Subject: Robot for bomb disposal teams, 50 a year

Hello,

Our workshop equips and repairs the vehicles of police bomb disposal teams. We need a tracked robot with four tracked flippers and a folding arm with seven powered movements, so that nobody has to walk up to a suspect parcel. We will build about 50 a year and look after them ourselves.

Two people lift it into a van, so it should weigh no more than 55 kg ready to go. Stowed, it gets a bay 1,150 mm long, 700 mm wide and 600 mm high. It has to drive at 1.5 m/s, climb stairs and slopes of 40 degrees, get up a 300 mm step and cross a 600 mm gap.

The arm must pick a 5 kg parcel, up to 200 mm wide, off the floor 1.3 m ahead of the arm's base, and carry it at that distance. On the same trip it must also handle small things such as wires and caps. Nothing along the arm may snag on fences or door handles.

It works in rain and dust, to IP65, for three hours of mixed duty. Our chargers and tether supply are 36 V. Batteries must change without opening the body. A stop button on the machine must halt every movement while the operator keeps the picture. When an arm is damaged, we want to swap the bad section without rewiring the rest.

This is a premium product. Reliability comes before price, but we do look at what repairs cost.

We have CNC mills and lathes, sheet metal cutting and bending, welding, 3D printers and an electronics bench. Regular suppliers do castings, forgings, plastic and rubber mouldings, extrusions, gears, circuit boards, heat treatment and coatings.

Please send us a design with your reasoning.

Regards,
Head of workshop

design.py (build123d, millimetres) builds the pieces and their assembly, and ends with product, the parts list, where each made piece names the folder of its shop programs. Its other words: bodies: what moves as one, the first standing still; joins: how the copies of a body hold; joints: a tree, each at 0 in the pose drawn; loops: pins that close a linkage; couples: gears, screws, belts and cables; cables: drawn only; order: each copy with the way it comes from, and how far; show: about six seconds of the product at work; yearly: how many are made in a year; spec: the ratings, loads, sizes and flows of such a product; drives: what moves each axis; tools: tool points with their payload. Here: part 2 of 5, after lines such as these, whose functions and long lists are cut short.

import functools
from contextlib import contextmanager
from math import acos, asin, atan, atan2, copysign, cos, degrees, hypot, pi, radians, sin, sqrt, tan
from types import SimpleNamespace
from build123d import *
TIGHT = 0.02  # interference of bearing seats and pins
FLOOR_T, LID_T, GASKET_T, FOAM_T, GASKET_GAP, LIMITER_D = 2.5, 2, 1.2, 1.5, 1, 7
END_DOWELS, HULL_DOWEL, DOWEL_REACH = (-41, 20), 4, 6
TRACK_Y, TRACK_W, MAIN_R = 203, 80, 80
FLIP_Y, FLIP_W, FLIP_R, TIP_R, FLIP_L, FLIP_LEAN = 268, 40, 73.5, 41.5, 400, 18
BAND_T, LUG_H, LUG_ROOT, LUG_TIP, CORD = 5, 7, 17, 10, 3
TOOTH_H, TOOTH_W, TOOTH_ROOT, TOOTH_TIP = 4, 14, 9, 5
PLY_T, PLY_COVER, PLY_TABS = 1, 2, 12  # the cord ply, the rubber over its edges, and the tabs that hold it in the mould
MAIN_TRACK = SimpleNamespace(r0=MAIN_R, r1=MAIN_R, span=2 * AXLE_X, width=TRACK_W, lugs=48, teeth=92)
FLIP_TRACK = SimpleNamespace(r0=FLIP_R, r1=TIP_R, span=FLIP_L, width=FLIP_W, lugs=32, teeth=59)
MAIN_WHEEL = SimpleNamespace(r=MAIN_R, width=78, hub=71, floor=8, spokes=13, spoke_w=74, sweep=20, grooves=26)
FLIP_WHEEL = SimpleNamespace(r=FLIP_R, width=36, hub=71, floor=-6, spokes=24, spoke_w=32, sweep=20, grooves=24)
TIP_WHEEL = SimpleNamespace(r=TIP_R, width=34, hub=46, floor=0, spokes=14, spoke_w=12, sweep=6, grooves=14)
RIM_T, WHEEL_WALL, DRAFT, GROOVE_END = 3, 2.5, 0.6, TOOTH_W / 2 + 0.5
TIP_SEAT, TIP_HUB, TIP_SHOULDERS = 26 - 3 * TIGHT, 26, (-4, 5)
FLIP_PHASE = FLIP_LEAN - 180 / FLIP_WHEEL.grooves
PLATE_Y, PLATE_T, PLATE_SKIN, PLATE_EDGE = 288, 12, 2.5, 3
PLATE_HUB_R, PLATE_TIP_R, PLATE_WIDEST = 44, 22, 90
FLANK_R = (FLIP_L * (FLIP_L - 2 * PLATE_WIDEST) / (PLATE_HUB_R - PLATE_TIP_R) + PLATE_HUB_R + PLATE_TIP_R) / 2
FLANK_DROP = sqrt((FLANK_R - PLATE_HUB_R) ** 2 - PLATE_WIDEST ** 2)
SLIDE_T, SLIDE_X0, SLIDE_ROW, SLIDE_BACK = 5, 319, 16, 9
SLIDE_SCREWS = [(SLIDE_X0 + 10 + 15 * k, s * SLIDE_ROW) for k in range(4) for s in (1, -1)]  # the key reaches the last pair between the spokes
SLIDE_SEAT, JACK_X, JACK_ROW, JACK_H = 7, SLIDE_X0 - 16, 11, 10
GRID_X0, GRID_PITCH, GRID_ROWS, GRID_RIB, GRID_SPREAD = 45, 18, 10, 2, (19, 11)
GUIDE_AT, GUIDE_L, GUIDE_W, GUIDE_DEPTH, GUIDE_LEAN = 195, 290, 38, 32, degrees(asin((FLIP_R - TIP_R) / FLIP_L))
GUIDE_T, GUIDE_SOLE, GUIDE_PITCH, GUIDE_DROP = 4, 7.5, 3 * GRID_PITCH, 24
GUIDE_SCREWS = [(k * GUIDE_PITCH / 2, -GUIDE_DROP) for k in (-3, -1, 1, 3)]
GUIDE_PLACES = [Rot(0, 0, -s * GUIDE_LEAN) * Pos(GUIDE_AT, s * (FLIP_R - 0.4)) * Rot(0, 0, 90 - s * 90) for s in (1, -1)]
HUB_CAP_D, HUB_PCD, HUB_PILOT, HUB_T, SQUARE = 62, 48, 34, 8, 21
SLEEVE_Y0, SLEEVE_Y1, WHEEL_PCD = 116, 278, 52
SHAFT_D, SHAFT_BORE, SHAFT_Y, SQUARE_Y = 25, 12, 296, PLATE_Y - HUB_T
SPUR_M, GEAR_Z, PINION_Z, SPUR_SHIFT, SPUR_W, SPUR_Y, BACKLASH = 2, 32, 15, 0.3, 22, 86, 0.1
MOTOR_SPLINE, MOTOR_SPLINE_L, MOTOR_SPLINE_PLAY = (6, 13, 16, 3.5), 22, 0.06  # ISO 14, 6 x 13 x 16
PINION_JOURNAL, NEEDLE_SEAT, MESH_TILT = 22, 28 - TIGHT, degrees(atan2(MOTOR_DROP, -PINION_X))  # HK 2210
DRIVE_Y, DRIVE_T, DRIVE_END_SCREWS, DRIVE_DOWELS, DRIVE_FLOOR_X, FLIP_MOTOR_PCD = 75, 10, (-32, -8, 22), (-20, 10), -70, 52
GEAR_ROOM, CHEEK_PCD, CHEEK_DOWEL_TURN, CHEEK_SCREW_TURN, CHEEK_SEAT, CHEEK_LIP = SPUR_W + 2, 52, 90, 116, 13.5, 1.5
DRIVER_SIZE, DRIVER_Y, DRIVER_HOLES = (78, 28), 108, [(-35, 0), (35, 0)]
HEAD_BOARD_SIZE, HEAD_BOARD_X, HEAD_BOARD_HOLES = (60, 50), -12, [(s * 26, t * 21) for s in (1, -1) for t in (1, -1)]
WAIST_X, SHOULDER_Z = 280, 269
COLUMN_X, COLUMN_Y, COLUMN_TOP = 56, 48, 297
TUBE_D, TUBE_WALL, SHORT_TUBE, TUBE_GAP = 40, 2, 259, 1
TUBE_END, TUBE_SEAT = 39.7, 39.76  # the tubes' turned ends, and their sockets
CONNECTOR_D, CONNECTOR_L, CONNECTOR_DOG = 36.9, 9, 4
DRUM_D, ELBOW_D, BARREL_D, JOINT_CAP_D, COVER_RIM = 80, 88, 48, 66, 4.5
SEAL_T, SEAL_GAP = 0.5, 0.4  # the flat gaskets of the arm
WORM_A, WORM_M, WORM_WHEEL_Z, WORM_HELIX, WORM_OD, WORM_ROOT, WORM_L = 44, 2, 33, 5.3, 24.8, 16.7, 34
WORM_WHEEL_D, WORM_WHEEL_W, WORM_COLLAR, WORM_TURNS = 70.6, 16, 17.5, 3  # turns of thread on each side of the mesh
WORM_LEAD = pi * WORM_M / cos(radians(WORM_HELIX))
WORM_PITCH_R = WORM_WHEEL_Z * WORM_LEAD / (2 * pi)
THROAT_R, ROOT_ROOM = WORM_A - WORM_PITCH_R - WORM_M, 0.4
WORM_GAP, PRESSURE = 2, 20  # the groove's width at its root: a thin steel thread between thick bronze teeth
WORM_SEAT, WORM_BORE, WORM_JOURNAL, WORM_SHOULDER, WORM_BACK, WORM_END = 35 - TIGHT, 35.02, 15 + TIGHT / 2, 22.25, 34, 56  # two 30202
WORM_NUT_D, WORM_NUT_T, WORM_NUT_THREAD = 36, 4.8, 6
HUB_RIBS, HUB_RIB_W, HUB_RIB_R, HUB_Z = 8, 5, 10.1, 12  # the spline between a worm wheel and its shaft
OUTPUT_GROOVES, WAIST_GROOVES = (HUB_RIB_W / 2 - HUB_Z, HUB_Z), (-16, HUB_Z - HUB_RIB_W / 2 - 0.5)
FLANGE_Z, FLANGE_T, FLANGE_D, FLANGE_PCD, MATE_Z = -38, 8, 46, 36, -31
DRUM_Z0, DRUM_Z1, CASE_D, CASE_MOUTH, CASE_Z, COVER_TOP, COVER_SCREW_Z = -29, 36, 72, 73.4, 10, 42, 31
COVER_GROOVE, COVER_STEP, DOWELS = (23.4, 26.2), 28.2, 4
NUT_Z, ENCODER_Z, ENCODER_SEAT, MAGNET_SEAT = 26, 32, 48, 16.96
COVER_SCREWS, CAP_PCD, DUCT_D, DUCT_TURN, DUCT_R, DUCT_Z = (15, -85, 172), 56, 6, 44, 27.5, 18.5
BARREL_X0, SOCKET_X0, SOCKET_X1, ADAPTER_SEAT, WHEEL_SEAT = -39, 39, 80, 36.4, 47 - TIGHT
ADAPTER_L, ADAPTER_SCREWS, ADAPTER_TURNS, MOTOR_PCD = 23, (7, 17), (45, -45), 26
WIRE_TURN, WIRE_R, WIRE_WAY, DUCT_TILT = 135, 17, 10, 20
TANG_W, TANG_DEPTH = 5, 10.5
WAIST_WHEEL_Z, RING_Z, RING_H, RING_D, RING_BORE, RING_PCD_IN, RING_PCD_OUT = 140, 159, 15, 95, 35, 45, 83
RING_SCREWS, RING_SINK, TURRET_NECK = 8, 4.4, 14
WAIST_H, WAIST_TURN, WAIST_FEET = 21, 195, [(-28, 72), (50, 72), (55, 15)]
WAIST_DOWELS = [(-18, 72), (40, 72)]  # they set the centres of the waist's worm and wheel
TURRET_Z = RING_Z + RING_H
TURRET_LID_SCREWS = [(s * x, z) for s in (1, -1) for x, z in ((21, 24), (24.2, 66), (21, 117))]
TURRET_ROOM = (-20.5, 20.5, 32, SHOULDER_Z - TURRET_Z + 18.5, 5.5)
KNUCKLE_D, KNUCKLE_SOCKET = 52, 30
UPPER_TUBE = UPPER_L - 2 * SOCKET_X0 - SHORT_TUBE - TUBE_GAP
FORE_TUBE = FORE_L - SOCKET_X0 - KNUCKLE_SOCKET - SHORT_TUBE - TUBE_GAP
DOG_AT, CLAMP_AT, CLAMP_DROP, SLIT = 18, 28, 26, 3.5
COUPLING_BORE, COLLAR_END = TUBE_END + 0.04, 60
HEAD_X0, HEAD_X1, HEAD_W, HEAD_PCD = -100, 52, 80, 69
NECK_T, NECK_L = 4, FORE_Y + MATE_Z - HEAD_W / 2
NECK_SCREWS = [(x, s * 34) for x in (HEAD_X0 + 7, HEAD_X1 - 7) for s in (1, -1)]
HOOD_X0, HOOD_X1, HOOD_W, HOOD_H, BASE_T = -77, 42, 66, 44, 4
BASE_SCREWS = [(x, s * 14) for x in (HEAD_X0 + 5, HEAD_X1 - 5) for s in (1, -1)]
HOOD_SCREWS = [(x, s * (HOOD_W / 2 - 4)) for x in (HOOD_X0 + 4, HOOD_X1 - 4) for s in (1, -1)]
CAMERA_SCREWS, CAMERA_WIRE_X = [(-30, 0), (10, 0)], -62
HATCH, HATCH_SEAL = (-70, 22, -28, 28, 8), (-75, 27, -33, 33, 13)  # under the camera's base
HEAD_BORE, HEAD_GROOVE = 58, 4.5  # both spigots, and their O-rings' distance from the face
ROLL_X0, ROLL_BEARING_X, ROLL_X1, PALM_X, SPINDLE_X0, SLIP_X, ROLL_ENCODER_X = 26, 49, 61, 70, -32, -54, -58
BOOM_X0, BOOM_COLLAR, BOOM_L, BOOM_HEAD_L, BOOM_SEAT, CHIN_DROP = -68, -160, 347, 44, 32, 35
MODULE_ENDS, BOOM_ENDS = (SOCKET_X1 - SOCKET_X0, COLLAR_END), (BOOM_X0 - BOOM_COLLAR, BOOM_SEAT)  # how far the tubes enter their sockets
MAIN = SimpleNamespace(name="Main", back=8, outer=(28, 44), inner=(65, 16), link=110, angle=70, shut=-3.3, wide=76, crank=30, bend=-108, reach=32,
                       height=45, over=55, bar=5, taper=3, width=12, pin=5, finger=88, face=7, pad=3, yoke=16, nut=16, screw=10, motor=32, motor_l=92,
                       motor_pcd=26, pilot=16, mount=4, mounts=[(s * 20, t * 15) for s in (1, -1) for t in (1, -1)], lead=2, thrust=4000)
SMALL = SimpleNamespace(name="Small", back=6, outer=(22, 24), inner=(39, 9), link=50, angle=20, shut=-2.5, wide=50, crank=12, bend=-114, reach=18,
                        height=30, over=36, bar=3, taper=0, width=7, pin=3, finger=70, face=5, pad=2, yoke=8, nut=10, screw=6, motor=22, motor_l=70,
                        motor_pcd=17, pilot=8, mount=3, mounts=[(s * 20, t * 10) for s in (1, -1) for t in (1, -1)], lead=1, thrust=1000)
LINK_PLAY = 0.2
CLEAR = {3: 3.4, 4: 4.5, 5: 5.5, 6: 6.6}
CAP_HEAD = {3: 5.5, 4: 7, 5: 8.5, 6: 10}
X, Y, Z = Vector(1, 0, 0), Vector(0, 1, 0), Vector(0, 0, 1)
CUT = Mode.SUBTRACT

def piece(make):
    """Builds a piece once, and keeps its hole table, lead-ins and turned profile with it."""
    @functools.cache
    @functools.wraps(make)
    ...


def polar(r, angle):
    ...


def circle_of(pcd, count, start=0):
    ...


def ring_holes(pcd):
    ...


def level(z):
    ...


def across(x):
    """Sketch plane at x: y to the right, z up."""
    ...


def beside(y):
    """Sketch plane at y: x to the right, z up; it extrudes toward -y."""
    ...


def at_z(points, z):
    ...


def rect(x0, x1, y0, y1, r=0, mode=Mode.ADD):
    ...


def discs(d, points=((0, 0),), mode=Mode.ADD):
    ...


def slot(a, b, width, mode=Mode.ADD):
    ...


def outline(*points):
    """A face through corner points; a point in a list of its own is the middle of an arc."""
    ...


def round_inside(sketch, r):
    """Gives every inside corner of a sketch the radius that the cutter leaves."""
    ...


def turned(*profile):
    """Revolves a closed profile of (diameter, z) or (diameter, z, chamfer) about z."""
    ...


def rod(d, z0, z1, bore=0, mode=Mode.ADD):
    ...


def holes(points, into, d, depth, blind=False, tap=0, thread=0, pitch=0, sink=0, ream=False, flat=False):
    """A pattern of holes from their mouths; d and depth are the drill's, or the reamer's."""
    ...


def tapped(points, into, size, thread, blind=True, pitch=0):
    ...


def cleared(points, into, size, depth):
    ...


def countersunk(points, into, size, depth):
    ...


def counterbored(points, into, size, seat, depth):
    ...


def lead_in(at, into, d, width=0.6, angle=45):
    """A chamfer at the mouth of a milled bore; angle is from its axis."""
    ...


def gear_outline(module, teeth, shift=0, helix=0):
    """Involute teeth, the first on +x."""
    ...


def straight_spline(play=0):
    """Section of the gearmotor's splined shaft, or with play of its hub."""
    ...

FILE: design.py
@piece
def make_flipper_pinion():
    """Runs between two needle bearings, so that the gearmotor gives it torque only."""
    bore, tip, collar, end = MOTOR_SPLINE[1], SPUR_M * (PINION_Z + 2 + 2 * SPUR_SHIFT), GEAR_ROOM / 2 - 0.2, GEAR_ROOM / 2 + DRIVE_T - 0.2
    side = [(tip, SPUR_W / 2), (25, SPUR_W / 2), (25, collar), (PINION_JOURNAL, collar), (PINION_JOURNAL, end, 0.6), (bore, end, 1)]
    with BuildPart() as p:
        turned(*[(d, -z, *edge) for d, z, *edge in side[::-1]], *side)
        extrude(gear_outline(SPUR_M, PINION_Z, SPUR_SHIFT), end, both=True, mode=Mode.INTERSECT)
        extrude(straight_spline(MOTOR_SPLINE_PLAY), end, both=True, mode=CUT)
    return p.part


def drafted(height):
    """What the mould's draft takes off a diameter."""
    return 2 * abs(height) * tan(radians(DRAFT))


def facing(s, z):
    """Sketch plane at z that extrudes up, or, turned over about y, down."""
    return Plane((0, 0, z), s * X, s * Z)


def tooth_groove(grow=0, top=1):
    """Section of a groove for one tooth of the track; x outward from the rim's face."""
    floor, flank = -TOOTH_H - 0.6 - grow, (TOOTH_ROOT - TOOTH_TIP) / 2 / TOOTH_H
    root = TOOTH_TIP / 2 + 0.5 + 0.6 * grow
    mouth = root + flank * (top - floor)
    return outline((floor, -root), (top, -mouth), (top, mouth), (floor, root))


def grooves(w, side):
    """Places of the grooves that open toward one side; a land lies on +y."""
    return PolarLocations(w.r, w.grooves // 2, 90 + side * 180 / w.grooves)


def spoked_rim(w):
    """A crowned rim on curved spokes. Its grooves open to either side in turn, and so guide the track."""
    d, rim, root, edge = 2 * w.r, w.r - RIM_T, w.hub / 2 - 1.5, w.width / 2
    knee, half = rim - TOOTH_H - 1.5, lambda r: degrees(0.55 * WHEEL_WALL / r)
    with BuildSketch() as web:
        spine = ((root, -w.sweep), ((root + knee) / 2, -0.6 * w.sweep), (knee, 0), (rim + 1, 0))
        a, b = ([polar(r, turn + s * half(r)) for r, turn in spine] for s in (-1, 1))
        with PolarLocations(0, w.spokes, 90 + 180 / w.grooves):
            add(outline(a[0], [a[1]], a[2], a[3], b[3], b[2], [b[1]], b[0]))
    extrude(web.sketch, w.spoke_w / 2, taper=DRAFT)
    mirror(about=Plane.XY)
    turned((d, 0), (d - drafted(edge), edge), (2 * rim + drafted(edge), edge), (2 * rim, 0), (2 * rim + drafted(edge), -edge), (d - drafted(edge), -edge))
    for s in (1, -1):
        for side, length in ((1, edge), (-1, GROOVE_END + WHEEL_WALL)):
            with BuildSketch(facing(s, 0)) as backs:
                with grooves(w, side):
                    add(tooth_groove(WHEEL_WALL, -1.5))
            extrude(backs.sketch, length, taper=DRAFT)
    for s in (1, -1):
        with BuildSketch(facing(s, -s * edge)) as row:
            with grooves(w, -1):
                add(tooth_groove(drafted(edge) / 2))
        extrude(row.sketch, edge + GROOVE_END, taper=DRAFT, mode=CUT)


def cored_hub(w, far, skirt, phase=0):
    """A floor for four screws, with two tubes and ribs that carry their load to the far face."""
    s = 1 if far > w.floor else -1
    back, inside, bore, cone = w.floor + s * RIM_T, w.hub - 2 * RIM_T, 37.3, drafted(far - w.floor)
    turned((w.hub, 0), (w.hub - drafted(skirt), skirt), (inside + drafted(skirt - w.floor), skirt), (inside, w.floor), (bore, w.floor), (bore + cone, far),
           (bore + 2 * RIM_T - cone, far), (bore + 2 * RIM_T, back), (inside, back), (inside + cone, far), (w.hub - drafted(far), far))
    with BuildSketch(facing(s, back)) as ribs:
        with PolarLocations(0, 4, 45 - s * phase):
            for y in (4.5, -4.5):
                rect(bore / 2 + 1.5, inside / 2 + 1, y - WHEEL_WALL / 2, y + WHEEL_WALL / 2)
    extrude(ribs.sketch, abs(far - back), taper=DRAFT)
    cleared(at_z(circle_of(WHEEL_PCD, 4, 45 - phase), w.floor), s * Z, 5, RIM_T)


@piece
def make_main_wheel():
    with BuildPart() as p:
        spoked_rim(MAIN_WHEEL)
        cored_hub(MAIN_WHEEL, TRACK_W / 2, -MAIN_WHEEL.width / 2)
    return p.part


@piece
def make_flipper_wheel():
    with BuildPart() as p:
        spoked_rim(FLIP_WHEEL)
        cored_hub(FLIP_WHEEL, TRACK_Y + TRACK_W / 2 - FLIP_Y, FLIP_WHEEL.width / 2, FLIP_PHASE)
    return p.part


@piece
def make_tip_wheel():
    """Seats for two 6000 bearings."""
    w, seat, end, web, (low, high) = TIP_WHEEL, TIP_SEAT, TIP_HUB / 2, RIM_T / 2, TIP_SHOULDERS
    tube, inside, cone = 26 + 2 * WHEEL_WALL, w.hub - 2 * WHEEL_WALL, drafted(end)
    face = [(tube, end), (tube + cone, web), (inside, web), (inside + cone, end), (w.hub - cone, end)]
    with BuildPart() as p:
        spoked_rim(w)
        turned((23, 0), (23 + drafted(high), high), (seat, high), (seat, end, 0.5), *face, (w.hub, 0), *[(d, -z) for d, z in face[::-1]],
               (seat, -end, 0.5), (seat, low), (23 + drafted(low), low))
    return p.part


def along_track(t, count):
    """Evenly pitched places on a track's inner face, x outward; the first lies behind the first wheel."""
    lean = degrees(asin((t.r0 - t.r1) / t.span))
    run, big, small = t.span * cos(radians(lean)), radians(90 + lean) * (t.r0 + CORD), radians(90 - lean) * (t.r1 + CORD)
    half, places = big + run + small, []
    for s in (2 * half * k / count for k in range(count)):
        side, s = (1, s) if s <= half else (-1, 2 * half - s)
        if s <= big:
            angle = 180 - degrees(s / (t.r0 + CORD))
            spot = Vector(*polar(t.r0, angle))
        elif s <= big + run:
            angle = 90 - lean
            spot = Vector(*polar(t.r0, angle)) + Vector(*polar(s - big, -lean))
        else:
            angle = degrees((half - s) / (t.r1 + CORD))
            spot = Vector(t.span, 0) + Vector(*polar(t.r1, angle))
        places.append(Location((spot.X, side * spot.Y), side * angle))
    return places


def band(t, inner, outer):
    """The layer of a track between two distances from its inner face."""
    edge = 90 - degrees(asin((t.r0 - t.r1) / t.span))

    def loop(grow):
        (ax, ay), (bx, by) = polar(t.r0 + grow, edge), polar(t.r1 + grow, edge)
        return outline((ax, ay), [(-t.r0 - grow, 0)], (ax, -ay), (t.span + bx, -by), [(t.span + t.r1 + grow, 0)], (t.span + bx, by))

    return loop(outer) - loop(inner)


def cord_ply(t):
    """The track's tension member, on the pitch line of its teeth."""
    layer = band(t, CORD - PLY_T / 2, CORD + PLY_T / 2)
    with BuildPart(mode=Mode.PRIVATE) as p:
        with BuildSketch():
            with Locations(*along_track(t, PLY_TABS)):
                Rectangle(4 * CORD, 8)
            add(layer, mode=Mode.INTERSECT)
        extrude(amount=t.width / 2, both=True)
        extrude(layer, t.width / 2 - PLY_COVER, both=True)
    return p.part


def track(t):
    """A rubber band, moulded over its cord ply, with cross lugs outside and a row of drive teeth inside."""
    ply = cord_ply(t)
    with BuildPart() as p:
        with BuildSketch():
            add(band(t, 0, BAND_T))
            with Locations(*along_track(t, t.lugs)):
                add(outline((BAND_T - 1, -LUG_ROOT / 2), (BAND_T + LUG_H, -LUG_TIP / 2), (BAND_T + LUG_H, LUG_TIP / 2), (BAND_T - 1, LUG_ROOT / 2)))
        extrude(amount=t.width / 2, both=True)
        with BuildSketch():
            with Locations(*along_track(t, t.teeth)):
                add(outline((1, -TOOTH_ROOT / 2 - 0.5), (1, TOOTH_ROOT / 2 + 0.5), (-TOOTH_H, TOOTH_TIP / 2), (-TOOTH_H, -TOOTH_TIP / 2)))
        extrude(amount=TOOTH_W / 2, both=True)
        add(ply, mode=CUT)
    return p.part


@piece
def make_main_cord_ply():
    return cord_ply(MAIN_TRACK)


@piece
def make_flipper_cord_ply():
    return cord_ply(FLIP_TRACK)


@piece
def make_main_track():
    return track(MAIN_TRACK)


@piece
def make_flipper_track():
    return track(FLIP_TRACK)


def plate_edge(x, inset):
    return x, sqrt((FLANK_R - inset) ** 2 - (x - PLATE_WIDEST) ** 2) - FLANK_DROP


def plate_outline(inset=0):
    """Hub and tip circles joined by one long arc a side, which is tangent to both."""
    r0, r1, (x, crown) = PLATE_HUB_R, PLATE_TIP_R, plate_edge(PLATE_WIDEST, inset)
    (ax, ay), (bx, by) = polar(r0 - inset, degrees(atan2(FLANK_DROP, -x))), polar(r1 - inset, degrees(atan2(FLANK_DROP, FLIP_L - x)))
    return outline((ax, ay), [(inset - r0, 0)], (ax, -ay), [(x, -crown)], (FLIP_L + bx, -by), [(FLIP_L + r1 - inset, 0)], (FLIP_L + bx, by), [(x, crown)])


@piece
def make_flipper_plate():
    """x from the hub to the tip, z outward from its inner face."""
    half, end, (wide, narrow) = GRID_RIB / 2, JACK_X - 9, GRID_SPREAD
    spread = lambda x: wide + (narrow - wide) * (x - GRID_X0) / (end - GRID_X0)
    seats = [(at * Pos(*screw)).position for at in GUIDE_PLACES for screw in GUIDE_SCREWS]
    with BuildPart() as p:
        extrude(plate_outline(), PLATE_T)
        fillet(p.edges().group_by(Axis.Z)[-1], PLATE_EDGE)
        with BuildSketch() as grid:
            add(plate_outline(4))
            rect(GRID_X0, end, -60, 60, mode=Mode.INTERSECT)
            for x in (GRID_X0 + GRID_PITCH * (k + 1) for k in range(GRID_ROWS)):
                rect(x - half, x + half, -60, 60, mode=CUT)
            for s in (1, 0, -1):
                slot((0, s * spread(0)), (FLIP_L, s * spread(FLIP_L)), GRID_RIB, CUT)
            for x, y, _ in seats:
                rect(x - 4.5, x + 4.5, copysign(spread(x), y), copysign(60, y), mode=CUT)
            fillet(grid.vertices(), 3.5)
        extrude(amount=PLATE_T - PLATE_SKIN, mode=CUT)
        with BuildSketch():
            rect(SLIDE_X0 - SLIDE_BACK, FLIP_L + 30, -40, 40)
        extrude(amount=SLIDE_SEAT, mode=CUT)
        rod(HUB_CAP_D + 0.6, PLATE_T - 2, PLATE_T, mode=CUT)
        rod(HUB_PILOT, 0, PLATE_T, mode=CUT)
        lead_in((0, 0), Z, HUB_PILOT)
        countersunk(at_z(circle_of(HUB_PCD, 6), PLATE_T - 2), -Z, 5, PLATE_T - 2)
        tapped(at_z(SLIDE_SCREWS, SLIDE_SEAT), Z, 4, PLATE_T - SLIDE_SEAT, False)
        tapped([(JACK_X, s * JACK_ROW, 0) for s in (1, -1)], Z, 4, 7.5)
        tapped(seats, Z, 4, 7.5)
    return p.part


@piece
def make_track_guide():
    """A skid under the whole width of one run of a flipper's track, with a channel for the teeth.
    x along the run, y outward from its face, z outward from the flipper plate."""
    half, heel = GUIDE_L / 2, GUIDE_SCREWS[-1][0] + 9
    with BuildPart() as p:
        with BuildSketch():
            side = [(heel, -GUIDE_DEPTH), (half, -GUIDE_SOLE), (half, -2), (half - 10, 0)]
            add(outline(*side, *[(-x, y) for x, y in side[::-1]]))
        extrude(amount=-GUIDE_W)
        with BuildSketch(level(-GUIDE_T)):  # bays between its gussets
            for k in range(-3, 3):
                rect(k * GUIDE_PITCH + 1.5, (k + 1) * GUIDE_PITCH - 1.5, -2 * GUIDE_DEPTH, -GUIDE_SOLE, 5.5)
        extrude(amount=-GUIDE_W, mode=CUT)
        with BuildSketch(across(0)):
            rect(-TOOTH_H - 0.6, 1, FLIP_Y - PLATE_Y - GROOVE_END - 0.5, FLIP_Y - PLATE_Y + GROOVE_END + 0.5)
        extrude(amount=half, both=True, mode=CUT)
        cleared(at_z(GUIDE_SCREWS, -GUIDE_T), Z, 4, GUIDE_T)
    return p.part


@piece
def make_flipper_hub():
    """Its inner face seats on the shoulders of the shaft's square, and so leaves the thrust washer free."""
    with BuildPart() as p:
        turned((SQUARE, -HUB_T, 0.5), (58, -HUB_T, 0.5), (58, 0, 0.5), (HUB_PILOT - 0.04, 0), (HUB_PILOT - 0.04, 9, 0.5), (SQUARE, 9))
        with BuildSketch():
            Rectangle(SQUARE + 0.02, SQUARE + 0.02)
        extrude(amount=10, both=True, mode=CUT)
        tapped(at_z(circle_of(HUB_PCD, 6), 0), -Z, 5, HUB_T, False)
    return p.part


@piece
def make_hub_cap():
    """Its M16 stem draws the flipper onto the shaft's square."""
    with BuildPart() as p:
        turned((0, -18), (16, -18, 1.3), (16, -4), (13, -4), (13, 0), (HUB_CAP_D, 0), (HUB_CAP_D, 4, 0.8), (0, 4))
        holes(at_z(circle_of(50, 2), 4), -Z, 4, 2.2, blind=True)  # for a pin spanner
    return p.part


@piece
def make_tip_slide():
    """From the tip wheel's axis, z inboard from the flipper plate."""
    heel, boss = SLIDE_X0 - FLIP_L, PLATE_Y + SLIDE_SEAT - FLIP_Y - TIP_HUB / 2
    with BuildPart() as p:
        with BuildSketch():
            add(outline((heel, -21), (0, -21), [(21, 0)], (0, 21), (heel, 21)))
            for s in (1, -1):
                slot((SLIDE_SCREWS[0][0] - FLIP_L - 4, s * SLIDE_ROW), (SLIDE_SCREWS[-1][0] - FLIP_L + SLIDE_BACK, s * SLIDE_ROW), CLEAR[4], CUT)
        extrude(amount=SLIDE_T)
        rod(14, SLIDE_T, boss)
        with BuildSketch(level(SLIDE_T)):
            rect(heel, heel + 8, -8, 8)
        extrude(amount=10)
        tapped([(0, 0, boss)], -Z, 8, boss, False)
    return p.part


@piece
def make_jack_block():
    with BuildPart() as p:
        with BuildSketch():
            RectangleRounded(12, 2 * JACK_ROW + 12, 2)
        extrude(amount=JACK_H)
        cleared([(0, s * JACK_ROW, JACK_H) for s in (1, -1)], -Z, 4, JACK_H)
        tapped([(-6, 0, JACK_H / 2)], X, 5, 12, False)
    return p.part


@piece
def make_tip_spacer():
    with BuildPart() as p:
        turned((10.2, 0), (14, 0), (14, 9, 0.3), (10.2, 9))
    return p.part


# ---------------------------------------------------------------- arm joints
def round_worm(x, r, turn):
    """A point of a worm joint: x along the worm, r from its axis, turned from +y toward +z."""
    y, z = polar(r, turn)
    return Vector(x, WORM_A + y, z)


DUCT_START = round_worm(SOCKET_X0, 21.8, WIRE_TURN)
DUCT_WAY = Vector(-cos(radians(DUCT_TILT)), *polar(sin(radians(DUCT_TILT)), WIRE_TURN))


def worm_bores(mouth, socket):
    """The socket, the M36 x 1 thread, a sliding seat for the near bearing, a tight one for the far bearing, and a relief for its cage."""
    for d, x in ((socket, SOCKET_X0), (WORM_NUT_D, SOCKET_X0 - WORM_NUT_THREAD), (WORM_BORE, -WORM_SHOULDER), (WORM_SEAT, -WORM_BACK), (28, -WORM_BACK - 1)):
        with BuildSketch(across(x)) as bore:
            discs(d, [(WORM_A, 0)])
        extrude(bore.sketch, mouth - x, mode=CUT)
    lead_in((mouth, WORM_A), -X, socket)


def barrel_corner(drum):
    return min(BARREL_D / 2 - 0.5, WORM_A + (BARREL_D - drum) / 2 - 2)


def barrel_reach(drum):
    """From the worm's axis to the seats of the socket's screws."""
    return barrel_corner(drum) + (BARREL_D / 2 - barrel_corner(drum)) / cos(radians(45))


def drum_housing(drum, ribbed):
    """A drum for the wheel, with the worm's barrel across its underside."""
    r, side, end = drum / 2, WORM_A + BARREL_D / 2, SOCKET_X1 - 14
    with BuildPart() as p:
        with BuildSketch(across(end)):  # flat from the barrel's crown to the drum
            rect(-r - BARREL_D, side, -BARREL_D / 2, BARREL_D / 2, barrel_corner(drum))
        extrude(amount=-end - r)
        with BuildSketch() as plan:
            Circle(r - 0.02)
            rect(0, end + 1, 30, side + 1)
            round_inside(plan, 5.5)
            add(outline((0, 0), (0, side + 1), (17 - r, side + 1), [(5 - r, side - 4)], (0.1 - r, side - 16), (0.1 - r, 0)))
        extrude(amount=BARREL_D, both=True, mode=Mode.INTERSECT)
        with BuildSketch(across(end)):
            discs(BARREL_D - 1, [(WORM_A, 0)])
        extrude(amount=SOCKET_X1 - end)
        rod(drum, DRUM_Z0, DRUM_Z1)
        with BuildSketch():
            add(outline((0, WORM_A), (end, WORM_A), (end, 19), polar(r - 0.1, degrees(atan2(19, end) - acos(r / hypot(19, end)))), (0, 0)))
        extrude(amount=22, both=True)
        if ribbed:
            with BuildSketch(across(r + 1)):
                for s in (1, -1):
                    rect(-r, 17, s * 2.5, s * 14.5, 4.5)
            extrude(amount=30, mode=CUT)
        rod(CASE_D, -CASE_Z, DRUM_Z1, mode=CUT)
        rod(CASE_MOUTH, COVER_STEP, DRUM_Z1, mode=CUT)  # the O-ring passes the screw holes untouched
        lead_in((0, 0, DRUM_Z1), -Z, CASE_MOUTH, 0.4, 30)
        lead_in((0, 0, COVER_STEP), -Z, CASE_D, (CASE_MOUTH - CASE_D) / 2, 30)
        rod(WHEEL_SEAT, DRUM_Z0, -HUB_Z, mode=CUT)  # 7005 bearing and lip seal
        rod(41, -HUB_Z, 0, mode=CUT)
        lead_in((0, 0, DRUM_Z0), Z, WHEEL_SEAT, 0.4, 30)
        worm_bores(SOCKET_X1, TUBE_SEAT)
        for a in COVER_SCREWS:
            countersunk([(*polar(drum / 2, a), COVER_SCREW_Z)], -Vector(*polar(1, a)), 4, (drum - CASE_D) / 2 + 0.5)
        for a in ADAPTER_TURNS:
            cleared([round_worm(SOCKET_X0 + x, barrel_reach(drum), a) for x in ADAPTER_SCREWS], -Vector(0, *polar(1, a)), 5, 6)
        holes([DUCT_START - DUCT_WAY * 15], DUCT_WAY, DUCT_D, 32)
    return p.part


@piece
def make_joint_housing():
    return drum_housing(DRUM_D, True)


@piece
def make_elbow_housing():
    return drum_housing(ELBOW_D, False)


@piece
def make_waist_housing():
    mouth = SOCKET_X0 + ADAPTER_L
    with BuildPart() as p:
        with BuildSketch() as plan:
            add(outline((BARREL_X0, 0), [(0, BARREL_X0)], (-BARREL_X0, 0), (-BARREL_X0, WORM_A - WAIST_H), (mouth, WORM_A - WAIST_H),
                        (mouth, WORM_A + WAIST_H), (BARREL_X0, WORM_A + WAIST_H)))
            round_inside(plan, 6.5)
        extrude(amount=WAIST_H, both=True)
        with BuildSketch(level(WAIST_H)) as feet:
            add(plan.sketch)
            rect(BARREL_X0, mouth, WORM_A, 79)
            rect(30, mouth, 8, WORM_A)
            round_inside(feet, 6.5)
        extrude(amount=-8)
        rod(RING_D + 2, RING_Z - WAIST_WHEEL_Z - 0.5, WAIST_H, mode=CUT)
        rod(CASE_D, -14, WAIST_H, mode=CUT)
        rod(ENCODER_SEAT, -19, 0, mode=CUT)
        rod(36, -WAIST_H, 0, mode=CUT)
        worm_bores(mouth, ADAPTER_SEAT)
        cleared(at_z(WAIST_FEET, WAIST_H), -Z, 5, 8)
        holes(at_z(WAIST_DOWELS, WAIST_H), -Z, HULL_DOWEL + 0.02, 8, ream=True)
        for a in ADAPTER_TURNS:
            cleared([round_worm(SOCKET_X0 + x, WAIST_H, a - 45) for x in ADAPTER_SCREWS], -Vector(0, *polar(1, a - 45)), 5, 4)
    return p.part


@piece
def make_bearing_cover():
    """Takes a 7204 bearing from outside. Its O-ring lies inboard of the screws, and a rim stands round the cap."""
    spigot, mouth, (low, high), step, rim = CASE_D - 0.04, CASE_MOUTH - 0.04, COVER_GROOVE, COVER_STEP + 0.1, COVER_TOP + COVER_RIM
    floor, outward = ENCODER_Z + 1, Vector(*polar(1, DUCT_TURN))
    with BuildPart() as p:
        turned((41, CASE_Z), (60, CASE_Z, 0.5), (60, 13), (spigot, 13, 0.8), (spigot, low), (69, low), (69, high), (spigot, high), (spigot, step), (mouth, step),
               (mouth, DRUM_Z1), (DRUM_D, DRUM_Z1), (DRUM_D, rim, 2.5), (JOINT_CAP_D + 1, rim, 0.8), (JOINT_CAP_D + 1, COVER_TOP), (ENCODER_SEAT, COVER_TOP, 0.5),
               (ENCODER_SEAT, ENCODER_Z), (WHEEL_SEAT, ENCODER_Z, 0.3), (WHEEL_SEAT, HUB_Z), (41, HUB_Z))
        with BuildSketch(level(floor)):  # the cable's way past the bearing
            slot(polar(18, DUCT_TURN), polar(DUCT_R - 0.8, DUCT_TURN), 8)
        extrude(amount=COVER_TOP - floor, mode=CUT)
        holes([outward * DUCT_R + floor * Z], -Z, DUCT_D, floor - DUCT_Z, blind=True)
        holes([outward * spigot / 2 + DUCT_Z * Z], -outward, 8, spigot / 2 - DUCT_R, blind=True)
        tapped(at_z(circle_of(CAP_PCD, 3), COVER_TOP), -Z, 3, 6)
        for a in COVER_SCREWS:
            tapped([(*polar(mouth / 2, a), COVER_SCREW_Z)], -Vector(*polar(1, a)), 4, 8)
    return p.part


@piece
def make_joint_cap():
    with BuildPart() as p:
        rod(JOINT_CAP_D, 0, 3)
        countersunk(at_z(circle_of(CAP_PCD, 3), 3), -Z, 3, 3)
    return p.part


@piece
def make_cap_gasket():
    with BuildPart() as p:
        with BuildSketch():
            discs(JOINT_CAP_D)
            discs(ENCODER_SEAT, mode=CUT)
            discs(CLEAR[3], circle_of(CAP_PCD, 3), CUT)
        extrude(amount=SEAL_T)
    return p.part


def shaft_grooves(z0, z1):
    """Grooves for the ribs of a worm wheel; z0 and z1 are the centres of their ends."""
    with BuildSketch(across(HUB_RIB_R)) as floor:
        slot((0, z0), (0, z1), HUB_RIB_W)
    groove = extrude(floor.sketch, 3, mode=Mode.PRIVATE)
    with PolarLocations(0, HUB_RIBS):
        add(groove, mode=CUT)


def ribbed_bore():
    with BuildSketch(mode=Mode.PRIVATE) as section:
        Circle(SHAFT_D / 2 + 0.01)
        with PolarLocations(0, HUB_RIBS):
            rect(0, SHAFT_D, 0.02 - HUB_RIB_W / 2, HUB_RIB_W / 2 - 0.02, mode=CUT)
        Circle(HUB_RIB_R + 0.45)
    return section.sketch


@piece
def make_output_shaft():
    """Hollow for the cable. The 7204's inner ring slides on it, so the KM4 nut on the M20 x 1 thread preloads both bearings, back to back."""
    back, clip, seat = FLANGE_Z + FLANGE_T, WORM_WHEEL_W / 2, 20
    with BuildPart() as p:
        turned((11, FLANGE_Z, 1), (FLANGE_D - 0.04, FLANGE_Z, 0.5), (FLANGE_D - 0.04, back, 0.3), (30, back), (30, -24, 0.5), (SHAFT_D, -24),
               (SHAFT_D, clip), (23.9, clip), (23.9, clip + 1.3), (SHAFT_D, clip + 1.3), (SHAFT_D, HUB_Z - 0.7, 0.5), (seat, HUB_Z - 0.7),
               (seat, NUT_Z - 2.5), (18.4, NUT_Z - 2.5), (18.4, NUT_Z - 0.5), (seat, NUT_Z - 0.5), (seat, ENCODER_Z + 0.5, 0.7),
               (MAGNET_SEAT, ENCODER_Z + 0.5), (MAGNET_SEAT, ENCODER_Z + 4, 0.3), (11, ENCODER_Z + 4, 1.5))
        shaft_grooves(*OUTPUT_GROOVES)
        tapped(at_z(circle_of(FLANGE_PCD, 4, 45), FLANGE_Z), Z, 5, FLANGE_T, False)
        holes(at_z(circle_of(FLANGE_PCD, DOWELS), FLANGE_Z), Z, 6 - TIGHT, FLANGE_T, ream=True)
    return p.part


@piece
def make_waist_shaft():
    top, clip = RING_Z - WAIST_WHEEL_Z, -WORM_WHEEL_W / 2
    with BuildPart() as p:
        turned((12, -19, 1), (MAGNET_SEAT, -19, 0.3), (MAGNET_SEAT, -15.5), (SHAFT_D, -15.5, 0.5), (SHAFT_D, clip - 1.3), (23.9, clip - 1.3), (23.9, clip), (SHAFT_D, clip),
               (SHAFT_D, HUB_Z), (56, HUB_Z, 0.3), (56, top, 0.3), (RING_BORE - 0.04, top), (RING_BORE - 0.04, top + 4, 0.5), (12, top + 4, 1))
        shaft_grooves(*WAIST_GROOVES)
        countersunk(at_z(ring_holes(RING_PCD_IN), HUB_Z), Z, 4, top - HUB_Z)
    return p.part


def worm_gap_section(z):
    """What the worm's thread rolls out of its wheel in the plane at z; the gap lies on +x."""
    screw, flare = WORM_LEAD / (2 * pi), tan(radians(PRESSURE))
    crest, root = (sqrt((WORM_OD / 2 + room) ** 2 - z ** 2) for room in (0, ROOT_ROOM))

    def touch(side, y):
        """The wheel's point that the thread's flank touches, y from the worm's axis."""
        r = hypot(y, z)
        along = side * ((WORM_LEAD - WORM_GAP + BACKLASH) / 2 - (r - WORM_ROOT / 2) * flare) + screw * atan2(z, y)
        meet = (y + WORM_PITCH_R - WORM_A) / (side * flare * y / r + screw * z / r ** 2)
        return Vector(WORM_A - y, meet).rotate(Axis.Z, degrees((along - meet) / WORM_PITCH_R))

    def flank(side):
        depth = next(k / 100 for k in range(600) if touch(side, crest - k / 100).length > WORM_WHEEL_D / 2 + 0.3)
        return touch(side, crest), [touch(side, crest - depth / 2)], touch(side, crest - depth)

    bottom = polar(WORM_A - root, degrees(screw * atan2(z, root) / WORM_PITCH_R))
    return Pos(0, 0, z) * outline(*flank(-1)[::-1], [bottom], *flank(1))


def worm_gap():
    return Solid.make_loft([worm_gap_section((WORM_WHEEL_W / 2 + 0.1) * k / 3).outer_wire() for k in range(-3, 4)])


@piece
def make_worm_wheel():
    """Throated: its teeth wrap the worm and touch it along lines."""
    half, bore, relief = WORM_WHEEL_W / 2, 2 * HUB_RIB_R + 0.8, 3.5 - HUB_Z
    with BuildPart() as p:
        turned((SHAFT_D + 0.1, -HUB_Z, 0.5), (36, -HUB_Z, 0.3), (36, -half), (WORM_WHEEL_D, -half), (WORM_WHEEL_D, half), (bore, half),
               (bore, relief, 0.5), (SHAFT_D + 0.1, relief))
        Torus(WORM_A, THROAT_R, mode=CUT)
        gap = worm_gap()
        with PolarLocations(0, WORM_WHEEL_Z, 180):
            add(gap, mode=CUT, clean=False)
        extrude(ribbed_bore(), HUB_Z, both=True, mode=CUT)
        holes(at_z(circle_of(45, 12), half), -Z, 8, 2 * half)
    return p.part


@piece
def make_worm_nut():
    """M36 x 1; it bears on the near bearing's cup, sets the worm's preload and takes its thrust."""
    with BuildPart() as p:
        turned((29, 0), (WORM_NUT_D, 0, 0.6), (WORM_NUT_D, WORM_NUT_T, 0.6), (17, WORM_NUT_T), (17, 0.5), (29, 0.5))
        holes(at_z(circle_of(23, 4), WORM_NUT_T), -Z, 3, WORM_NUT_T - 0.5)  # for a pin socket
    return p.part


def tang_slot(end, way):
    """Takes the tang of a gearmotor's shaft."""
    with BuildSketch(level(end)) as gap:
        Rectangle(20, TANG_W + 0.06)
    extrude(gap.sketch, way * TANG_DEPTH, mode=CUT)


@piece
def make_worm():
    """One start, right-handed; at z = 0 the groove faces -x."""
    half, neck, bevel = WORM_L / 2, WORM_ROOT - 0.2, 4
    relief = [(WORM_COLLAR, half), (neck, half), (neck, half + 4), (WORM_COLLAR, half + 4)]
    end = [(WORM_OD, half - bevel), *relief, (WORM_COLLAR, WORM_SHOULDER), (WORM_JOURNAL, WORM_SHOULDER)]
    flare = (WORM_OD / 2 + 0.3 - WORM_ROOT / 2) * tan(radians(PRESSURE))
    groove = Plane.XZ * outline((WORM_ROOT / 2, -WORM_GAP / 2), (WORM_OD / 2 + 0.3, -WORM_GAP / 2 - flare),
                                (WORM_OD / 2 + 0.3, WORM_GAP / 2 + flare), (WORM_ROOT / 2, WORM_GAP / 2))
    one_turn = Solid.sweep(groove, Wire([Edge.make_helix(WORM_LEAD, WORM_LEAD, WORM_OD / 2)]), is_frenet=True)
    with BuildPart() as p:
        turned((0, 0.75 - WORM_BACK), (WORM_JOURNAL, 0.75 - WORM_BACK, 0.5), *[(d, -z) for d, z in end[::-1]], *end, (WORM_JOURNAL, WORM_END, 0.5), (0, WORM_END))
        for k in range(-WORM_TURNS, WORM_TURNS):
            add(Pos(0, 0, k * WORM_LEAD) * Rot(0, 0, 180) * one_turn, mode=CUT, clean=False)
        tang_slot(WORM_END, -1)
    return p.part


@piece
def make_motor_adapter():
    """Carries a gearmotor inside a tube, and takes the tube's screws."""
    d = ADAPTER_SEAT - 0.1
    with BuildPart() as p:
        turned((16, 0, 0.5), (d, 0, 0.5), (d, ADAPTER_L, 1), (16, ADAPTER_L, 0.3))
        with BuildSketch():
            slot(polar(WIRE_R + 0.5, WIRE_TURN), polar(25, WIRE_TURN), WIRE_WAY)
        extrude(amount=ADAPTER_L, mode=CUT)
        counterbored(at_z(circle_of(MOTOR_PCD, 4), 0), Z, 3, 4, ADAPTER_L)
        for a in ADAPTER_TURNS:
            tapped([(*polar(d / 2, a), z) for z in ADAPTER_SCREWS], -Vector(*polar(1, a)), 5, 11, False)
    return p.part


@piece
def make_board_carrier():
    """A cup for a gearmotor's tail, with a shelf for its driver; z from the tail."""
    length = DRIVER_SIZE[0]
    with BuildPart() as p:
        turned((32.2, -10, 0.4), (35.2, -10), (35.2, 2), (24, 2), (24, 0), (32.2, 0))
        with BuildSketch(level(-10)):
            slot(polar(WIRE_R, WIRE_TURN), polar(25, WIRE_TURN), WIRE_WAY)
        extrude(amount=12, mode=CUT)
        with BuildSketch(level(1)):
            rect(-9, 9, -14, -11)
        extrude(amount=length + 6)
        posts = [(y, 6 + length / 2 + x) for x, y in DRIVER_HOLES]
        with BuildSketch(beside(-6)):
            discs(7.5, posts)
        extrude(amount=5)
        holes([(x, -6, z) for x, z in posts], -Y, 2.3, 8)
    return p.part


def arm_tube(length, dogs, wire_holes=(), ends=MODULE_ENDS, connector=True):
    """z from the end that is screwed into its socket. Both ends are turned to size; a module has one dog hole, and so locks one way round only."""
    bore, near, far, seat = TUBE_D - 2 * TUBE_WALL, ends[0] + 1, length - ends[1] - 1, length + TUBE_GAP / 2 - CONNECTOR_L
    mouth = [(CONNECTOR_D + 0.1, length, 0.3), (CONNECTOR_D + 0.1, seat), (bore, seat)] if connector else [(bore, length)]
    with BuildPart() as p:
        turned((ADAPTER_SEAT, 0, 0.4), (TUBE_END, 0, 0.5), (TUBE_END, near), (TUBE_D, near + 1), (TUBE_D, far - 1), (TUBE_END, far), (TUBE_END, length, 0.5),
               *mouth, (bore, ADAPTER_L + 1), (ADAPTER_SEAT, ADAPTER_L))
        fixings = [(5.2, a, z) for a in ADAPTER_TURNS for z in ADAPTER_SCREWS] + [(5.2, a, length - DOG_AT) for a in dogs]
        for d, a, z in [*fixings, *[(3.1, 0, seat + CONNECTOR_DOG)] * connector, *wire_holes]:
            holes([(*polar(TUBE_END / 2, a), z)], -Vector(*polar(1, a)), d, 3.5)
    return p.part


DUCT_NOTCH = (12, WIRE_TURN, 5)


@piece
def make_short_tube():
    return arm_tube(SHORT_TUBE, [-90], [DUCT_NOTCH])


@piece
def make_upper_arm_tube():
    return arm_tube(UPPER_TUBE, [90], [DUCT_NOTCH])


@piece
def make_forearm_tube():
    return arm_tube(FORE_TUBE, [90])


@piece
def make_boom_tube():
    return arm_tube(BOOM_L, [90, -90], [(8, 0, BOOM_L - DOG_AT)], BOOM_ENDS, False)

@piece
def make_tube_insert():
    """Takes the screws where a tube's end holds no motor."""
    d = ADAPTER_SEAT - 0.1
    with BuildPart() as p:
        turned((20, 0), (d, 0), (d, ADAPTER_L, 0.5), (20, ADAPTER_L))
        for a in ADAPTER_TURNS:
            tapped([(*polar(d / 2, a), z) for z in ADAPTER_SCREWS], -Vector(*polar(1, a)), 5, 9, False)
    return p.part


def clamp_features(length, wall, reach):
    """Bore, slit, two clamp screws and two dog screws, all worked from +y; x is up and z runs along the tubes."""
    with BuildSketch() as bore:
        discs(COUPLING_BORE)
        rect(-40, 0, -SLIT / 2, SLIT / 2)
    extrude(bore.sketch, COLLAR_END, both=True, mode=CUT)
    lead_in((0, 0, COLLAR_END), -Z, COUPLING_BORE)
    lead_in((0, 0, -length / 2), Z, COUPLING_BORE)
    for z in (CLAMP_AT, -CLAMP_AT):
        counterbored([(-CLAMP_DROP, reach, z)], -Y, 5, reach - 8, reach)
        tapped([(-CLAMP_DROP, -SLIT / 2, z)], -Y, 5, 11.6)
    tapped([(0, wall, s * (DOG_AT + TUBE_GAP / 2)) for s in (1, -1)], -Y, 5, wall - TUBE_D / 2 + 1, False)


@piece
def make_upper_coupling():
    length, d, drop = 88, 58, 5.5
    with BuildPart() as p:
        with BuildSketch():
            discs(d, [(-drop, 0)])
        extrude(amount=length / 2, both=True)
        chamfer(p.edges().filter_by(GeomType.CIRCLE), 0.8)
        rod(43.5, length / 2, COLLAR_END)
        clamp_features(length, d / 2, 25)
    return p.part


@piece
def make_forearm_coupling():
    length, half = 80, 24
    with BuildPart() as p:
        with BuildSketch():
            rect(-33, 23, -half, half)
            fillet(vertices().group_by(Axis.X)[-1], 10)
            fillet(vertices().group_by(Axis.X)[0], 3)
        extrude(amount=length / 2, both=True)
        with BuildSketch(level(length / 2)):  # a fluted collar
            discs(45.6)
            discs(11, circle_of(54.4, 8, 22.5), CUT)
        extrude(amount=COLLAR_END - length / 2)
        clamp_features(length, half, half)
    return p.part


def flange_seat(face, depth):
    """The recess for an output flange, with its screw and dowel holes; face looks at the joint."""
    into, floor = -face.z_dir, FLANGE_Z - MATE_Z
    with BuildSketch(face) as recess:
        Circle(FLANGE_D / 2)
    extrude(recess.sketch, floor, mode=CUT)
    lead_in(face.origin, into, FLANGE_D)
    cleared([face.from_local_coords((x, y, floor)) for x, y in circle_of(FLANGE_PCD, 4, 45)], into, 5, depth)
    holes([face.from_local_coords((x, y, floor)) for x, y in circle_of(FLANGE_PCD, DOWELS)], into, 6.05, 7, blind=True, flat=True)


@piece
def make_turret():
    """z up from the slewing ring; the shoulder sits on its -y side."""
    foot, axis, top = TURRET_NECK, SHOULDER_Z - TURRET_Z, COLUMN_TOP - TURRET_Z
    back = COLUMN_Y / 2 - 2
    with BuildPart() as p:
        with BuildSketch(beside(back)):
            rect(-COLUMN_X / 2, COLUMN_X / 2, foot, top)
            fillet(vertices().group_by(Axis.Y)[-1], 6)
        extrude(amount=COLUMN_Y - 2)
        rod(55, 0, foot)
        rod(RING_BORE - 0.04, -5, 0)
        with BuildSketch(beside(back)) as room:
            rect(*TURRET_ROOM)
        extrude(amount=back + 5, mode=CUT)
        with BuildSketch(across(-COLUMN_X / 2)):  # ribs across its back
            with Locations((-4, axis - 7)), GridLocations(0, 15, 1, 3):
                RectangleRounded(28, 11, 4.5)
        extrude(amount=3, mode=CUT)
        flange_seat(Plane((0, -COLUMN_Y / 2, axis), Z, -Y), 12)
        holes([(0, -5, axis)], -Y, 14, 12)
        holes([(0, 4, -5)], Z, 14, 37)
        tapped(at_z(ring_holes(RING_PCD_IN), 0), Z, 4, 10.2)
        tapped([(x, back, z) for x, z in TURRET_LID_SCREWS], -Y, 3, 7)
    return p.part


def turret_plate(thickness, window):
    with BuildPart() as p:
        with BuildSketch():
            rect(-COLUMN_X / 2, COLUMN_X / 2, 18, COLUMN_TOP - TURRET_Z, 6)
            discs(CLEAR[3], TURRET_LID_SCREWS, CUT)
            if window:
                rect(*TURRET_ROOM, CUT)
        extrude(amount=thickness)
    return p.part


@piece
def make_turret_cover():
    return turret_plate(2, False)


@piece
def make_turret_gasket():
    return turret_plate(SEAL_T, True)


@piece
def make_elbow_knuckle():
    """x along the forearm, z along the elbow's axis toward its drum."""
    r, mouth = KNUCKLE_D / 2, KNUCKLE_SOCKET + SOCKET_X1 - SOCKET_X0
    with BuildPart() as p:
        with BuildSketch():
            add(outline((KNUCKLE_SOCKET, r), (0, r), [(-r, 0)], (0, -r), (KNUCKLE_SOCKET, -r)))
        extrude(amount=r, both=True)
        fillet(p.edges().group_by(Axis.Z)[0].sort_by(Axis.X)[:-1], 15)
        with BuildSketch(across(0)):
            Circle(BARREL_D / 2)
        extrude(amount=mouth)
        with BuildSketch(across(KNUCKLE_SOCKET)):
            Circle(TUBE_SEAT / 2)
        extrude(amount=mouth, mode=CUT)
        lead_in((mouth, 0), -X, TUBE_SEAT)
        flange_seat(level(r), 12)
        holes(at_z(circle_of(FLANGE_PCD, 4, 45), -r), Z, CAP_HEAD[5] + 1, r + 7, blind=True, flat=True)
        holes([(0, 0, r - 7)], -Z, 14, 24, blind=True)
        holes([(KNUCKLE_SOCKET, 0, 0)], -X, 12, KNUCKLE_SOCKET)
        for a in ADAPTER_TURNS:
            cleared([(KNUCKLE_SOCKET + x, *polar(BARREL_D / 2, a)) for x in ADAPTER_SCREWS], -Vector(0, *polar(1, a)), 5, 5)
    return p.part


# ---------------------------------------------------------------- head
@piece
def make_wrist_neck():
    """The head's side cover, with a ribbed boss for the wrist's flange; z toward the wrist."""
    boss = 60
    with BuildPart() as p:
        with BuildSketch(level(NECK_T)) as ribs:
            Circle(boss / 2)
            for end in ((-84, 0), (-78, 34), (-78, -34), (46, 0)):
                slot((0, end[1] / 2), end, 4)
            round_inside(ribs, 4.5)
        extrude(amount=NECK_L - NECK_T)
        revolve(Plane.XZ * outline((boss / 2 + 3, NECK_L), (90, NECK_T), (90, NECK_L)), Axis.Z, mode=CUT)
        with BuildSketch():
            rect(HEAD_X0, HEAD_X1, -HEAD_W / 2, HEAD_W / 2, 4)
        extrude(amount=NECK_T)
        rod(52, 0, NECK_L - 19, mode=CUT)
        flange_seat(level(NECK_L), 12)
        holes([(0, 0, NECK_L - 7)], -Z, 14, 12)
        cleared(at_z(NECK_SCREWS, 0), Z, 5, NECK_T)
    return p.part


@piece
def make_head_housing():
    half = HEAD_W / 2
    with BuildPart() as p:
        with BuildSketch(beside(half)):
            rect(HEAD_X0, HEAD_X1, -half, half, 1)
        extrude(amount=HEAD_W)
        with BuildSketch(beside(half - 4)):
            rect(HEAD_X0 + 8, HEAD_X1 - 8, 3 - half, half - 3, 14)
        extrude(amount=HEAD_W, mode=CUT)
        with BuildSketch(beside(half)):  # the driver's way to the wrist's flange
            discs(FLANGE_D)
        extrude(amount=4, mode=CUT)
        tapped([(x, half, z) for x, z in circle_of(CAP_PCD, 3)], -Y, 3, 4, False)
        for x, way in ((HEAD_X0, X), (HEAD_X1, -X)):
            with BuildSketch(across(x)):
                discs(HEAD_BORE)
            extrude(amount=14, dir=way, mode=CUT)
            lead_in((x, 0), way, HEAD_BORE, 0.9, 30)
            tapped([(x, y, z) for y, z in circle_of(HEAD_PCD, 4, 45)], way, 4, 9, False)
        tapped([(x, -half, z) for x, z in NECK_SCREWS], Y, 5, 9.4)
        tapped(at_z(BASE_SCREWS, half), -Z, 3, 7)
        for opening, depth in ((HATCH_SEAL, GASKET_GAP), (HATCH, 3)):
            with BuildSketch(level(half)):
                rect(*opening)
            extrude(amount=-depth, mode=CUT)
    return p.part


@piece
def make_hatch_gasket():
    """Closed-cell foam."""
    with BuildPart() as p:
        with BuildSketch():
            rect(*HATCH_SEAL)
            offset(amount=-0.3)
            rect(*HATCH, CUT)
        extrude(amount=FOAM_T)
    return p.part


@piece
def make_camera_base():
    with BuildPart() as p:
        with BuildSketch():
            rect(HEAD_X0, HEAD_X1, -HOOD_W / 2 - 3, HOOD_W / 2 + 3, 4)
            discs(8, [(CAMERA_WIRE_X, 0)], CUT)
            discs(4.2, [(HEAD_BOARD_X + x, y) for x, y in HEAD_BOARD_HOLES], CUT)
        extrude(amount=BASE_T)
        countersunk(at_z(HOOD_SCREWS + CAMERA_SCREWS, 0), Z, 3, BASE_T)
        cleared(at_z(BASE_SCREWS, 0), Z, 3, BASE_T)
    return p.part


@piece
def make_camera_hood():
    with BuildPart() as p:
        with BuildSketch():
            rect(HOOD_X0, HOOD_X1, -HOOD_W / 2, HOOD_W / 2, 2)
        extrude(amount=HOOD_H)
        with BuildSketch():
            rect(HOOD_X0 + 2, HOOD_X1 - 4, 2 - HOOD_W / 2, HOOD_W / 2 - 2, 14)
        extrude(amount=HOOD_H - 2, mode=CUT)
        for d, depth in ((30.2, 2), (26, 5)):  # window
            with BuildSketch(across(HOOD_X1)):
                discs(d, [(0, 20)])
            extrude(amount=-depth, mode=CUT)
        tapped(at_z(HOOD_SCREWS, 0), Z, 3, 7)
    return p.part


def head_spigot(face):
    """Profile of a spigot up to the head's face, with the groove for a 1.5 O-ring."""
    d, low, high = HEAD_BORE - 0.04, face - HEAD_GROOVE - 1.05, face - HEAD_GROOVE + 1.05
    return (d, low), (HEAD_BORE - 2.3, low), (HEAD_BORE - 2.3, high), (d, high), (d, face)


@piece
def make_roll_housing():
    """z along the head; seats for two 6808 bearings and a lip seal."""
    seat = 52 - TIGHT
    with BuildPart() as p:
        turned((seat, ROLL_X0, 0.5), (HEAD_BORE - 0.04, ROLL_X0, 0.5), *head_spigot(HEAD_X1), (78, HEAD_X1), (78, HEAD_X1 + 4, 0.5), (60, HEAD_X1 + 4), (60, ROLL_X1, 0.5),
               (seat, ROLL_X1, 0.5), (seat, ROLL_BEARING_X), (49, ROLL_BEARING_X), (49, ROLL_X0 + 7), (seat, ROLL_X0 + 7))
        cleared(at_z(circle_of(HEAD_PCD, 4, 45), HEAD_X1 + 4), -Z, 4, 4)
    return p.part


@piece
def make_roll_spindle():
    """z along the head; it holds the jaws' drive, and its tail carries the slip ring."""
    tail = BOOM_X0 - (WORM_END - SOCKET_X0)
    with BuildPart() as p:
        turned((0, tail), (14.96, tail, 0.5), (14.96, SPINDLE_X0), (39.6, SPINDLE_X0, 0.5), (39.6, ROLL_X0 - 1.85), (37.5, ROLL_X0 - 1.85), (37.5, ROLL_X0), (40, ROLL_X0),
               (40, ROLL_BEARING_X + 7), (42, ROLL_BEARING_X + 7, 0.3), (42, ROLL_X1 + 1), (58, ROLL_X1 + 1, 0.3), (58, PALM_X, 0.3), (33, PALM_X), (33, SPINDLE_X0 + 5), (0, SPINDLE_X0 + 5))
        tang_slot(tail, 1)
        holes([(11, 0, SPINDLE_X0)], Z, 5, 5)
        tapped(at_z(MAIN.mounts, PALM_X), -Z, 4, 8, False)
    return p.part


@piece
def make_boom_socket():
    """z rearward from the boom tube's end."""
    wall, mouth, nose = BOOM_X0 - HEAD_X0, BOOM_X0 - BOOM_COLLAR, BOOM_X0 - SLIP_X - 12
    with BuildPart() as p:
        turned((36.05, nose, 0.5), (BARREL_D, nose, 0.5), (BARREL_D, wall - 7.5), (HEAD_BORE - 0.04, wall - 7.5, 0.5), *head_spigot(wall), (78, wall), (78, wall + 4, 0.5),
               (60, wall + 4), (46, wall + 34), (46, mouth, 1), (TUBE_SEAT, mouth, 0.5), (TUBE_SEAT, 0), (36.05, 0))
        cleared(at_z(circle_of(HEAD_PCD, 4, 45), wall + 4), -Z, 4, 4)
        for a in ADAPTER_TURNS:
            holes([(*polar(BARREL_D / 2, a), z) for z in ADAPTER_SCREWS], -Vector(*polar(1, a)), 5.2, 5)
        holes([(*polar(BARREL_D / 2, WIRE_TURN), -5)], -Vector(*polar(1, WIRE_TURN)), 8, 8)
    return p.part


@piece
def make_boom_head():
    """x across, y up, z from the small gripper's palm toward the boom; a camera sits in its chin."""
    floor = BOOM_HEAD_L - BOOM_SEAT
    with BuildPart() as p:
        with BuildSketch():
            rect(-25, 25, -23, 23, 12)
        extrude(amount=BOOM_HEAD_L)
        with BuildSketch():
            rect(-25, 25, -48, 23, 12)
        extrude(amount=floor)
        rod(TUBE_SEAT, floor, BOOM_HEAD_L, mode=CUT)
        lead_in((0, 0, BOOM_HEAD_L), -Z, TUBE_SEAT)
        rod(SMALL.motor + 0.1, 0, floor, mode=CUT)
        tapped(at_z(SMALL.mounts, 0), Z, 3, 7)
        tapped([(0, -CHIN_DROP, 0)], Z, 16, floor, False, 1)
        holes([(0, -23, floor + DOG_AT)], Y, 8, 4)
        for s in (1, -1):
            tapped([(s * 25, 0, floor + DOG_AT)], -s * X, 5, 6, False)
    return p.part


# ---------------------------------------------------------------- grippers
def palm(g):
    """A fork whose two cheeks carry the links' pins."""
    gap, r = g.height / 2 + LINK_PLAY, g.width / 2 + 1
    (ax, ay), (bx, by) = g.outer, g.inner
    with BuildPart() as p:
        with BuildSketch() as plan:
            side = [(0, g.mounts[0][0] + r + 2), (ax - r, ay + r), (ax + r / 2, ay + r), (bx + r, by + r / 2)]
            add(outline(*side, *[(x, -y) for x, y in side[::-1]]))
            fillet([v for v in plan.vertices() if v.X > 1], r / 2)
            rect(g.back + r, bx - 1.5 * r, -by, by, 4.5, CUT)
        extrude(amount=g.over / 2, both=True)
        with BuildSketch(across(g.back)):
            Rectangle(4 * ay, 2 * gap)
        extrude(amount=2 * bx, mode=CUT)
        holes([(0, 0, 0)], X, g.pilot + 0.1, g.back)
        countersunk([(g.back, y, z) for y, z in circle_of(g.motor_pcd, 4)], -X, 3, g.back)
        countersunk([(g.back, y, z) for y, z in g.mounts], -X, g.mount, g.back)
        holes([(x, s * y, g.over / 2) for x, y in (g.outer, g.inner) for s in (1, -1)], -Z, g.pin - TIGHT, g.over, ream=True)
    return p.part


def link(g, cranked):
    """Two bars and a post between them; x from the pivot on the palm."""
    tip, half = polar(g.crank, g.bend), g.height / 2
    with BuildPart() as p:
        with BuildSketch() as plan:
            slot((0, 0), (g.link, 0), g.width)
            if cranked:
                slot((0, 0), tip, g.width)
                round_inside(plan, 5.5)
        extrude(amount=half, both=True)
        with BuildSketch(beside(g.width)):
            rect(-g.link, g.link / 2 - g.bar, g.bar - half, half - g.bar, g.width / 2 + 0.5)
            rect(g.link / 2 + g.bar, 2 * g.link, g.bar - half, half - g.bar, g.width / 2 + 0.5)
        extrude(amount=g.link, mode=CUT)
        holes([(0, 0, half), (g.link, 0, half)], -Z, g.pin + 0.05, g.height, ream=True)
        if cranked:
            holes([(*tip, half)], -Z, g.pin - TIGHT, g.height, ream=True)
    return p.part


def finger_half(g):
    return g.height / 2 - g.bar - LINK_PLAY


def finger(g):
    """x forward from the inner link's pin, the gripping face toward -y."""
    heel, half = Vector(g.outer) - Vector(g.inner), finger_half(g)
    back = heel.normalized() * g.width / 2
    side = back.cross(Z)
    with BuildPart() as p:
        with BuildSketch() as plan:
            add(outline((-g.width / 4, -g.face), (g.finger, -g.face), (g.finger, g.bar - g.face), (g.width, g.width / 3), heel + side, [heel + back], heel - side))
            fillet([v for v in plan.vertices() if abs(v.X) <= g.width], 5.5)
        extrude(amount=half, both=True)
        if g.taper:
            with BuildSketch(beside(g.width)):
                for s in (1, -1):
                    add(outline((1.5 * g.width, s * half), (g.finger, s * (half - g.taper)), (g.finger, s * half)))
            extrude(amount=2 * g.width, mode=CUT)
        holes([(0, 0, half), heel + half * Z], -Z, g.pin - TIGHT, 2 * half, ream=True)
    return p.part


def pad(g):
    """A ribbed rubber strip; x forward to the finger's tip, the ribs toward -y."""
    length, ribs = g.finger * 0.625, 9
    step = length / ribs
    with BuildPart() as p:
        with BuildSketch():
            rect(-length, 0, 0.8 - g.pad, 0)
            for x in (-(k + 0.5) * step for k in range(ribs)):
                add(outline((x - 2, 0.8 - g.pad), (x - 1.2, -g.pad), (x + 1.2, -g.pad), (x + 2, 0.8 - g.pad)))
        extrude(amount=finger_half(g) - g.taper, both=True)
    return p.part


def yoke(g):
    """Rides on the lead screw's nut; its slots take the two crank pins."""
    near, reach = g.outer[1] - g.crank, g.reach
    with BuildPart() as p:
        with BuildSketch():
            RectangleRounded(g.yoke, 2 * reach, 1)
            for s in (1, -1):
                slot((0, s * (near - 0.5)), (0, s * 2 * reach), g.pin + 0.1, CUT)
        extrude(amount=finger_half(g), both=True)
        tapped([(g.yoke / 2, 0, 0)], -X, g.nut, g.yoke, False, 1)
    return p.part


@piece
def make_main_palm():
    return palm(MAIN)


@piece
def make_main_crank_link():
    return link(MAIN, True)


@piece
def make_main_guide_link():
    return link(MAIN, False)


@piece
def make_main_finger():
    return finger(MAIN)


@piece
def make_main_pad():
    return pad(MAIN)


@piece
def make_main_yoke():
    return yoke(MAIN)


@piece
def make_small_palm():
    return palm(SMALL)


@piece
def make_small_crank_link():
    return link(SMALL, True)


@piece
def make_small_guide_link():
    return link(SMALL, False)


@piece
def make_small_finger():
    return finger(SMALL)


@piece
def make_small_pad():
    return pad(SMALL)


@piece
def make_small_yoke():
    return yoke(SMALL)
